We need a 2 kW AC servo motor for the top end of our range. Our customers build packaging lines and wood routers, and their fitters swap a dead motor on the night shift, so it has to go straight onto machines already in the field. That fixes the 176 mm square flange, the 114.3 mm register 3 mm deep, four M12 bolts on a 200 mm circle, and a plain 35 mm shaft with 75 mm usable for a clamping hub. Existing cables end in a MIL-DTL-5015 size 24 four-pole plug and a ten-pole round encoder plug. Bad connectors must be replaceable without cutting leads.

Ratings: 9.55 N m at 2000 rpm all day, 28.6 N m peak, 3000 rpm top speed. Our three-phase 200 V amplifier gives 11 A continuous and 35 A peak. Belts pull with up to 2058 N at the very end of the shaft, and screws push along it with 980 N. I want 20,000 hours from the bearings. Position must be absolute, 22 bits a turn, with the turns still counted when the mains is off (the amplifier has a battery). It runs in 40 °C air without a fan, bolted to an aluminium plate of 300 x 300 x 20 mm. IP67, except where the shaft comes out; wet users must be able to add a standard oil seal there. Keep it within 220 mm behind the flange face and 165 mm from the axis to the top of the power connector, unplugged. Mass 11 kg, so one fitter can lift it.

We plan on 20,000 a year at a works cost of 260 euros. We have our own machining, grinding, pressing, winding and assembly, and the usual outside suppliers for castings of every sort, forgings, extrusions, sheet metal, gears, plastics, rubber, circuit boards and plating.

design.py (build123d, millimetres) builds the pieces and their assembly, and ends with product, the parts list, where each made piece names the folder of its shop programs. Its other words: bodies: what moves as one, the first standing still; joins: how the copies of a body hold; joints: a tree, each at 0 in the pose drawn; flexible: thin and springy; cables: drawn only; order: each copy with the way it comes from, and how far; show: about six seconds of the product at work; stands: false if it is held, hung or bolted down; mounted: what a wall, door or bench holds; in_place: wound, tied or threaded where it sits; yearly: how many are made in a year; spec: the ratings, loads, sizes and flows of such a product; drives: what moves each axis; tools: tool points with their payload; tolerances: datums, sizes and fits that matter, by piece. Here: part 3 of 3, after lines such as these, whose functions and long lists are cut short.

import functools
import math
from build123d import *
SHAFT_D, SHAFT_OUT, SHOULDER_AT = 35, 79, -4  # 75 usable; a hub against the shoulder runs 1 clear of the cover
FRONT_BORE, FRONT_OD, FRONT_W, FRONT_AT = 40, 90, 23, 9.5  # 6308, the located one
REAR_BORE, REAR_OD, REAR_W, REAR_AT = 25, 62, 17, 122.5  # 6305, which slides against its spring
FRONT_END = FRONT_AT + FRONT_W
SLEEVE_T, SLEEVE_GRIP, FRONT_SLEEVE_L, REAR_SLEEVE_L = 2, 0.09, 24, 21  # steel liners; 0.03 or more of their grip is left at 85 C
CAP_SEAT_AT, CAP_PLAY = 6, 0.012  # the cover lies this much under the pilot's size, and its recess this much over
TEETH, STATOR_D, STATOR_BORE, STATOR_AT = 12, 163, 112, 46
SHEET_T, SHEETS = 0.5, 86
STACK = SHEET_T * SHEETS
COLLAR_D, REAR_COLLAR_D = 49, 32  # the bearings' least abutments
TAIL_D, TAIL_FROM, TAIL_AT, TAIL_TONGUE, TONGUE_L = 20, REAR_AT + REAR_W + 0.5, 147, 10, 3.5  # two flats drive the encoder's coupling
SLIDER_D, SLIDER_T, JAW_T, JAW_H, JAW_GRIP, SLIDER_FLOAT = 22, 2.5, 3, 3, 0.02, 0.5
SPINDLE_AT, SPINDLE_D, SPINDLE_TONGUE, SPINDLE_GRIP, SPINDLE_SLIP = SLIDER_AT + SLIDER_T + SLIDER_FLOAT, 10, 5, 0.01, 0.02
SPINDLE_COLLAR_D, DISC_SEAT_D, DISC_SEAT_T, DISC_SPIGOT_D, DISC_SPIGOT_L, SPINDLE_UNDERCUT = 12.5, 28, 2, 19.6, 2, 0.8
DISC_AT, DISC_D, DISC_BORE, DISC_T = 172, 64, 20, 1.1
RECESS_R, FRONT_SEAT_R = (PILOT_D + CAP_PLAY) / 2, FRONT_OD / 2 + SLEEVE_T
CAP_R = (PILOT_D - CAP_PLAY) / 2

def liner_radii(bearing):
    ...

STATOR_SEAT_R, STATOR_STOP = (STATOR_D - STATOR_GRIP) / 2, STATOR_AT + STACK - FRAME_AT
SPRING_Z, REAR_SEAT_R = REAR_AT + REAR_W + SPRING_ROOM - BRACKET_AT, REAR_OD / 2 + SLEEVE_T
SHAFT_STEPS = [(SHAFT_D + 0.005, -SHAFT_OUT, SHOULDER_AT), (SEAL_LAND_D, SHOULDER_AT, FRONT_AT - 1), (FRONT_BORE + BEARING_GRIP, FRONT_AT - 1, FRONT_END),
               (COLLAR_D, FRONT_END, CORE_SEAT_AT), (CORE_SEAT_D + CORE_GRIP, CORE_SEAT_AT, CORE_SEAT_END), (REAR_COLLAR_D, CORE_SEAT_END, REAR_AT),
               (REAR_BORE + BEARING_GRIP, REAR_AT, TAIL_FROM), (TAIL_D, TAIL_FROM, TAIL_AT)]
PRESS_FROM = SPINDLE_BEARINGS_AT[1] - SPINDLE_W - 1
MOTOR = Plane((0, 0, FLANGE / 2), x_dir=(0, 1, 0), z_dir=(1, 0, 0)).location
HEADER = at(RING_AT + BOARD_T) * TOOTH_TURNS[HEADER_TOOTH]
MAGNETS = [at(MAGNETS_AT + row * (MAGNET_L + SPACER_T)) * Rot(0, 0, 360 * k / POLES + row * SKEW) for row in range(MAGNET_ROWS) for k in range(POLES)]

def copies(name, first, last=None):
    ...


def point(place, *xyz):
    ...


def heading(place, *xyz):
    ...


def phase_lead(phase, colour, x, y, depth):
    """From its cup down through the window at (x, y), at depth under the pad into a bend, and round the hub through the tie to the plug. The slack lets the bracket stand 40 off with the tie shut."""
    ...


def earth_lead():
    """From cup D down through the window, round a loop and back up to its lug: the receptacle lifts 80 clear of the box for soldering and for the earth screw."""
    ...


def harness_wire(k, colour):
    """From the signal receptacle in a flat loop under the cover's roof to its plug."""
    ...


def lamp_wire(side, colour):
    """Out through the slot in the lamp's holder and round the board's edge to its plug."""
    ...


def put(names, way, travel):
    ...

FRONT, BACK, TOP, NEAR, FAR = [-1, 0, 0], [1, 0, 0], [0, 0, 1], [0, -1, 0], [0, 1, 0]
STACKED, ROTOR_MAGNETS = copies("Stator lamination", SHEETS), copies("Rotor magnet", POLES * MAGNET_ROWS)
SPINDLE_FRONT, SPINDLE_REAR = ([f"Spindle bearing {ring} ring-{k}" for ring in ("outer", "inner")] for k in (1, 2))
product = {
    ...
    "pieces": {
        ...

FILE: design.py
        "Spring washer M3": {"bought": "spring lock washer DIN 7980 M3", "material": "spring steel", "finish": "zinc steel", "grams": 0.1},
        "Flange screw": {"bought": "ISO4762 M6x25", "finish": "zinc steel"},
        "Bracket screw": {"bought": "ISO4762 M6x50", "finish": "zinc steel"},
        "Retainer screw": {"bought": "ISO4762 M5x12", "finish": "zinc steel"},  # with thread locker
        "Box screw": {"bought": "ISO4762 M4x14", "finish": "zinc steel"},
        "Base screw": {"bought": "ISO4762 M4x16", "finish": "zinc steel"},
        "Receptacle screw": {"bought": "ISO4762 M3x10", "finish": "zinc steel"},
        "Earth screw": {"bought": "ISO7045 M4x8", "finish": "zinc steel"},
        "Cover screw": {"bought": "ISO7045 M4x12", "finish": "zinc steel"},
        "Board screw": {"bought": "ISO7045 M3x8", "finish": "zinc steel"},  # with thread locker
        "Signal screw": {"bought": "ISO7045 M3x8", "finish": "zinc steel"},
        "Insert": {"bought": "INSERT M3x4"},
        "Earth lug": {"bought": "crimp ring terminal M4, 2.5 mm2", "material": "copper", "finish": "tin", "grams": 1},
        "Power receptacle": {"bought": "power connector MS3102E24-22P, sealed, 4 pins, 46 A 500 V", "material": "aluminium", "finish": "#38383a paint", "grams": 70},
        "Power header": {"bought": "right-angle board socket, 3 poles at 6.35, keyed and latched, 600 V 40 A 150 C", "material": "PPS-GF40", "finish": "black plastic", "grams": 6},
        "Power plug": {"bought": "crimp plug, 3 poles at 6.35, keyed and latched, 600 V 40 A 150 C", "material": "PPS-GF40", "finish": "black plastic", "grams": 6},
        "Lead tie": {"bought": "push-mount cable tie 2.5 x 100 for a hole of 5, PA46, 150 C", "material": "PA6", "finish": "#e6dfc8 plastic", "grams": 0.4, "flexible": True},
        "Signal receptacle": {"bought": "encoder connector, round, 10 pins, IP67", "material": "zinc", "finish": "nickel", "grams": 35},
        "Encoder lamp": {"bought": "infrared LED 850 nm 20 mA 125 C with collimating lens, TO-46, on leads", "material": "glass", "finish": "nickel", "grams": 0.4},
        "Code disc": {"bought": "chromed glass code disc 64 x 20 x 1.1", "material": "glass", "finish": "chrome", "grams": 8},
        "Turn magnet": {"bought": "NdFeB N42SH disc magnet 8 x 2, magnetised across", "material": "NdFeB", "finish": "nickel", "grams": 0.8},
        "Encoder mask": {"bought": "chromed glass reticle 7 x 7 x 0.7", "material": "glass", "finish": "clear", "grams": 0.1},
        "Photo sensor": {"bought": "photodiode array chip, three sine and cosine tracks, buffered, 3.3 V 125 C", "material": "epoxy", "finish": "black plastic", "grams": 0.3},
        "Harness socket": {"bought": "socket Molex Micro-Latch 53253-0670, 105 C", "material": "PA6", "finish": "white plastic", "grams": 0.4},
        "Harness plug": {"bought": "plug Molex Micro-Latch 51065-0600, 105 C", "material": "PA6", "finish": "white plastic", "grams": 0.3},
        "Lamp socket": {"bought": "socket Molex Micro-Latch 53253-0270, 105 C", "material": "PA6", "finish": "white plastic", "grams": 0.2},
        "Lamp plug": {"bought": "plug Molex Micro-Latch 51065-0200, 105 C", "material": "PA6", "finish": "white plastic", "grams": 0.1},
        "Warning label": {"bought": "self-adhesive hot-surface label, 21 mm", "material": "PET", "finish": "#f0e020 plastic", "grams": 0.1},
        "Encoder label": {"bought": "self-adhesive no-knocks label, 28 x 21", "material": "PET", "finish": "#dcdcdc plastic", "grams": 0.1},
        "Rating label": {"bought": "self-adhesive rating label, 60 x 18", "material": "PET", "finish": "#dcdcdc plastic", "grams": 0.3},
    },
    "bodies": {
        "housing": ["Front flange-1", "Frame-1", "Rear bracket-1"],
        "rotor": ["Shaft-1", "Rotor core-1", "Magnet spacer-1", *ROTOR_MAGNETS, "Magnet band-1", "Front bearing inner ring-1", "Rear bearing inner ring-1", "Circlip-1",
                  "Coupling slider-1", "Encoder spindle-1", *copies("Spindle bearing inner ring", 2), "Code disc-1", "Turn magnet-1"],
    },
    "joins": [
        *[[sheet, "Frame-1", "press"] for sheet in STACKED],  # the frame is shrunk on at 180 C
        *[[sheet, following, "glue"] for sheet, following in zip(STACKED, STACKED[1:])],  # dots of adhesive, laid on in the die and cured under pressure
        *[[paper, "Stator lamination-43", "glue"] for paper in copies("Slot paper", TEETH)],
        *[[coil, f"Tooth insulator-{k + end}", "glue"] for k, coil in enumerate(copies("Stator coil", TEETH), 1) for end in (0, TEETH)],  # impregnating varnish
        *[[part, "Connection board-1", "solder"] for part in (*copies("Stator coil", TEETH), "Power header-1")],
        ["Rotor core-1", "Shaft-1", "press"], ["Front liner-1", "Front flange-1", "press"], ["Rear liner-1", "Rear bracket-1", "press"],  # shrink fits
        *[[part, "Rotor core-1", "glue"] for part in ("Magnet spacer-1", *ROTOR_MAGNETS)],
        *[["Magnet band-1", magnet, "glue"] for magnet in ROTOR_MAGNETS],
        ["Front bearing inner ring-1", "Shaft-1", "press"], ["Rear bearing inner ring-1", "Shaft-1", "press"], ["Circlip-1", "Shaft-1", "snap"], ["Lead tie-1", "Connection board-1", "snap"],
        *[[dowel, "Frame-1", "press"] for dowel in copies("Dowel", 2)], *[[pin, "Encoder base-1", "press"] for pin in copies("Board pin", 2)],
        ["Base pin-1", "Rear bracket-1", "press"],
        *[[insert, "Encoder cover-1", "press"] for insert in copies("Insert", 4)],  # knurled, and melted in
        ["Spindle bearing inner ring-2", "Encoder spindle-1", "press"],
        ["Spindle bearing inner ring-1", "Encoder spindle-1", "glue"],  # retaining compound, cured while a weight of 15 N takes the play out of both bearings
        *[[ring, "Encoder base-1", "glue"] for ring in copies("Spindle bearing outer ring", 2)],  # retaining compound
        ["Code disc-1", "Encoder spindle-1", "glue"],  # an elastic adhesive, which also fills the gap round the spigot
        ["Turn magnet-1", "Encoder spindle-1", "glue"], ["Encoder lamp-1", "Encoder base-1", "glue"], ["Encoder mask-1", "Photo sensor-1", "glue"],
        *[[part, "Encoder board-1", "solder"] for part in ("Photo sensor-1", "Harness socket-1", "Lamp socket-1")],
        ["Harness plug-1", "Harness socket-1", "press"], ["Lamp plug-1", "Lamp socket-1", "press"], ["Power plug-1", "Power header-1", "press"],  # held by their locks
        ["Warning label-1", "Frame-1", "glue"], ["Rating label-1", "Frame-1", "glue"], ["Encoder label-1", "Encoder cover-1", "glue"],
    ],
    "joints": [{"name": "shaft", "type": "hinge", "on": "housing", "moves": "rotor", "at": point(MOTOR, 0, 0, FRONT_AT + FRONT_W / 2), "axis": BACK}],
    # 116 turns a phase, magnets at 100 C: 9.7 N m at 9.6 A, 29.7 N m at 31 A, and 179 V between lines at 3000 rpm
    "drives": [{"joint": "shaft", "by": ["Stator lamination-43", "Rotor core-1"], "rated": 9.55, "peak": 28.6, "speed": 3000 * 6, "brake": False}],
    "tools": [{"on": "Shaft-1", "at": point(MOTOR, 0, 0, -SHAFT_OUT), "payload_kg": 210}],
    # Power: three-phase 200 V from the amplifier in its cabinet, 9.6 A rated and 31 A peak, at pins A, B, C (U, V, W) of the power receptacle; three 2 mm2 leads
    #   and a keyed 40 A plug to the connection board, which puts four coils in series in each phase, in star. Pin D: earth lead to its own screw on a bare face
    #   in the terminal box, which is bolted to the rear bracket on bare faces. Fuses and overload protection are in the amplifier.
    # Encoder: 5 V 0.15 A and a 3.6 V battery from the amplifier, with the RS-485 pair and the shield, from the signal receptacle through the six-wire harness
    #   to the encoder board. 5 V feeds the lamp (20 mA, through its own two-wire plug) and a 3.3 V rail for sensor, controller, memory and line driver.
    #   A 2.5 V rail, from 5 V or the battery, feeds only the turn counter and its two magnetic latches: 6 uA with the mains off.
    # No brake and no fan. The stop button acts on the amplifier's safe-torque-off inputs.
    "cables": [
        phase_lead("U", "red", 10, -1.5, 22),
        phase_lead("V", "white", 6, -6, 28),
        phase_lead("W", "black", -4.5, -1.5, 35),
        earth_lead(),
        *[harness_wire(k, colour) for k, colour in enumerate(("orange", "red", "black", "blue", "white", "green"))],
        lamp_wire(-1, "red"), lamp_wire(1, "black"),  # anode on pin 1 of the lamp's socket, cathode on pin 2
    ],
    "order": [
        {"group": "stator", "steps": [
            {"put": STACKED[:1]},
            *[put(sheet, BACK, 5) for sheet in STACKED[1:]],
            put(copies("Slot paper", TEETH), BACK, 45),
            put(copies("Tooth insulator", TEETH), FRONT, 25),
            put(copies("Tooth insulator", TEETH + 1, 2 * TEETH), BACK, 25),
            {"put": copies("Stator coil", TEETH), "in_place": "wound"},
            put("Connection board-1", BACK, 10),
            put("Power header-1", BACK, 10),
            put("Lead tie-1", BACK, 10)]},
        {"group": "flange", "steps": [
            {"put": ["Front flange-1"]},
            put("Front liner-1", FRONT, 40),
            put(["Front bearing outer ring-1", "Front bearing inner ring-1"], FRONT, 40),
            put("Body O-ring-1", BACK, 20)]},
        {"group": "rotor", "steps": [
            {"put": ["Shaft-1"]},
            put("Rotor core-1", BACK, 110),
            put("Magnet spacer-1", BACK, 50),
            *[put(magnet, heading(place, 1, 0, 0), 10) for magnet, place in zip(ROTOR_MAGNETS, MAGNETS)],
            {"put": ["Magnet band-1"], "in_place": "wound"},  # only then is the rotor magnetised, and balanced
            put(["Rear bearing outer ring-1", "Rear bearing inner ring-1"], BACK, 30),
            put("@flange", FRONT, 120),  # pressed on by the inner ring, through the open recess
            put("Circlip-1", FRONT, 90),
            put("Bearing cover-1", FRONT, 90),  # bedded in liquid flange sealant, right round inside its screws
            put(copies("Retainer screw", 4), FRONT, 20)]},
        # The receptacle comes with its four leads soldered on; the plug is dropped through the window, and the receptacle lies aside while the earth lug is screwed down
        {"group": "rear bracket", "steps": [
            {"put": ["Rear bracket-1"]}, put("Base pin-1", BACK, 10), put("Rear liner-1", FRONT, 40), put("Wave spring-1", FRONT, 40), put("Body O-ring-2", FRONT, 10),
            put("Box gasket-1", TOP, 10), put("Terminal box-1", TOP, 15), put(copies("Washer M4", 4), TOP, 10), put(copies("Spring washer M4", 4), TOP, 10), put(copies("Box screw", 4), TOP, 20),
            put("Power gasket-1", TOP, 10), put("Earth lug-1", TOP, 25), put("Spring washer M4-13", TOP, 25), put("Earth screw-1", TOP, 30),
            put("Power receptacle-1", TOP, 15), put(copies("Spring washer M3", 4), TOP, 10), put(copies("Receptacle screw", 4), TOP, 15)]},
        {"group": "spindle", "steps": [{"put": ["Encoder spindle-1"]}, put(SPINDLE_REAR, FRONT, 20), put("Turn magnet-1", BACK, 5)]},
        {"group": "board", "steps": [{"put": ["Encoder board-1"]}, put("Photo sensor-1", FRONT, 10), put(["Harness socket-1", "Lamp socket-1"], BACK, 10), put("Encoder mask-1", FRONT, 10)]},
        # The encoder is built clean as a unit, and calibrated against a master before it meets the motor
        {"group": "encoder", "steps": [
            {"put": ["Encoder base-1"]}, put(copies("Board pin", 2), BACK, 10), put("Encoder lamp-1", BACK, 15),
            put("@spindle", BACK, 30), put(SPINDLE_FRONT, FRONT, 25),
            put("Code disc-1", BACK, 10),  # turned in its own bearings under a camera and nudged until the tracks run true within 0.003; then the adhesive is cured
            put("@board", BACK, 10), put(copies("Board screw", 3), BACK, 12), put("Lamp plug-1", BACK, 10)]},
        {"group": "cover", "steps": [{"put": ["Encoder cover-1"]}, put(copies("Insert", 4), TOP, 10), put("Signal O-ring-1", TOP, 10), put("Signal receptacle-1", TOP, 15),
                                     put(copies("Spring washer M3", 5, 8), TOP, 10), put(copies("Signal screw", 4), TOP, 15)]},
        {"put": ["Frame-1"]},
        put("@stator", FRONT, 110),  # on a mandrel keyed in two slot mouths; the header's place matters only to some degrees
        put("Dowel-1", FRONT, 10), put("Dowel-2", BACK, 10),
        put("@rotor", FRONT, 135),  # held between its two centres against the magnets' pull, in a fixture that the frame's rear spigot seat centres
        put(copies("Washer M6", 4), FRONT, 15), put(copies("Spring washer M6", 4), FRONT, 15), put(copies("Flange screw", 4), FRONT, 40),
        put("Power plug-1", heading(HEADER, -1, 0, 0), 14),  # while the bracket is held off on its leads; then the tie is drawn shut round them
        put("@rear bracket", BACK, 60),
        put(copies("Washer M6", 5, 8), BACK, 10), put(copies("Spring washer M6", 5, 8), BACK, 10), put(copies("Bracket screw", 4), BACK, 55),
        put("Coupling slider-1", BACK, 10), put("Encoder O-ring-1", BACK, 20), put("@encoder", BACK, 20), put(copies("Washer M4", 5, 8), BACK, 10),
        put(copies("Spring washer M4", 5, 8), BACK, 10), put(copies("Base screw", 4), BACK, 20),
        put("Cover O-ring-1", BACK, 40), put("Harness plug-1", BACK, 10), put("@cover", BACK, 40), put(copies("Washer M4", 9, 12), BACK, 10),
        put(copies("Spring washer M4", 9, 12), BACK, 10), put(copies("Cover screw", 4), BACK, 15),
        put("Warning label-1", NEAR, 10), put("Encoder label-1", BACK, 10), put("Rating label-1", FAR, 5),
    ],
    "show": [{"move": {"shaft": 720}, "seconds": 2}, {"move": {"shaft": 630}, "seconds": 0.7}, {"move": {"shaft": 540}, "seconds": 0.7}, {"move": {"shaft": -1080}, "seconds": 2.6, "steady": True}],

    # The shrink fits, the bearings' seats, the pilot with its recess, the shaft's end and the widths of the coupling's tongues are held closer than the shop's usual bands
    "tolerances": {
        "Front flange": {"features": [{"at": [FRONT_SEAT_R, 0, FRONT_AT + FRONT_W / 2], "size": "JS6"}, {"at": [RECESS_R, 0, CAP_SEAT_AT / 2], "size": [-CAP_PLAY, CAP_PLAY]}]},
        "Rear bracket": {"features": [{"at": [REAR_SEAT_R, 0, SPRING_Z - REAR_SLEEVE_L / 2], "size": "JS6"}]},
        **{name: {"features": [{"at": [r, 0, length / 2], "size": size} for r, size in zip(liner_radii(bearing), ("JS6", "js6"))]}
           for name, bearing, length in (("Front liner", FRONT_OD, FRONT_SLEEVE_L), ("Rear liner", REAR_OD, REAR_SLEEVE_L))},
        "Frame": {"features": [{"at": [STATOR_SEAT_R, 0, STATOR_STOP - STACK / 2], "size": "JS7"}]},
        "Stator lamination": {"features": [{"at": [STATOR_D / 2, 0, SHEET_T / 2], "size": [-0.06, 0.06]}]},
        "Bearing cover": {"features": [{"at": [CAP_R, 0, 0], "size": [-CAP_PLAY, CAP_PLAY]}]},
        "Shaft": {"datums": [[COLLAR_D / 2 - 1, 0, FRONT_END], [FRONT_BORE / 2, 0, FRONT_AT + FRONT_W / 2], [-TAIL_TONGUE / 2, 0, TAIL_AT - 1]],
                  "features": [*[{"at": [d / 2, 0, (z0 + z1) / 2], "size": size} for (d, z0, z1), size in ((SHAFT_STEPS[0], [-0.005, 0.005]), (SHAFT_STEPS[2], "h5"), (SHAFT_STEPS[6], "h5"))],
                               {"at": [TAIL_TONGUE / 2, 0, TAIL_AT - 1], "place": JAW_GRIP}]},
        "Encoder spindle": {"datums": [[DISC_SEAT_D / 2 - 1, 0, DISC_AT], [SPINDLE_D / 2, 0, PRESS_FROM + 2], [-SPINDLE_TONGUE / 2, 0, SPINDLE_AT + 1]],
                            "features": [{"at": [SPINDLE_TONGUE / 2, 0, SPINDLE_AT + 1], "place": JAW_GRIP / 2}]},
    },
    "stands": False,
    "mounted": ["Front flange-1"],
    # IP67 holds but for the shaft's passage, which only the bearing's seals close
    "spec": {"grams": 11000, "volts": 200, "watts": 2000, "ip": 67, "mates": [["Front flange-1", "PCD 200"]],
             "loads": [{"on": "Shaft-1", "newtons": 2058, "way": [0, 0, -1], "at": point(MOTOR, 0, 0, -SHAFT_OUT)},
                       {"on": "Shaft-1", "newtons": 980, "way": BACK, "at": point(MOTOR, 0, 0, -SHAFT_OUT)}, {"joint": "shaft", "newton_metres": 28.6}]},
}
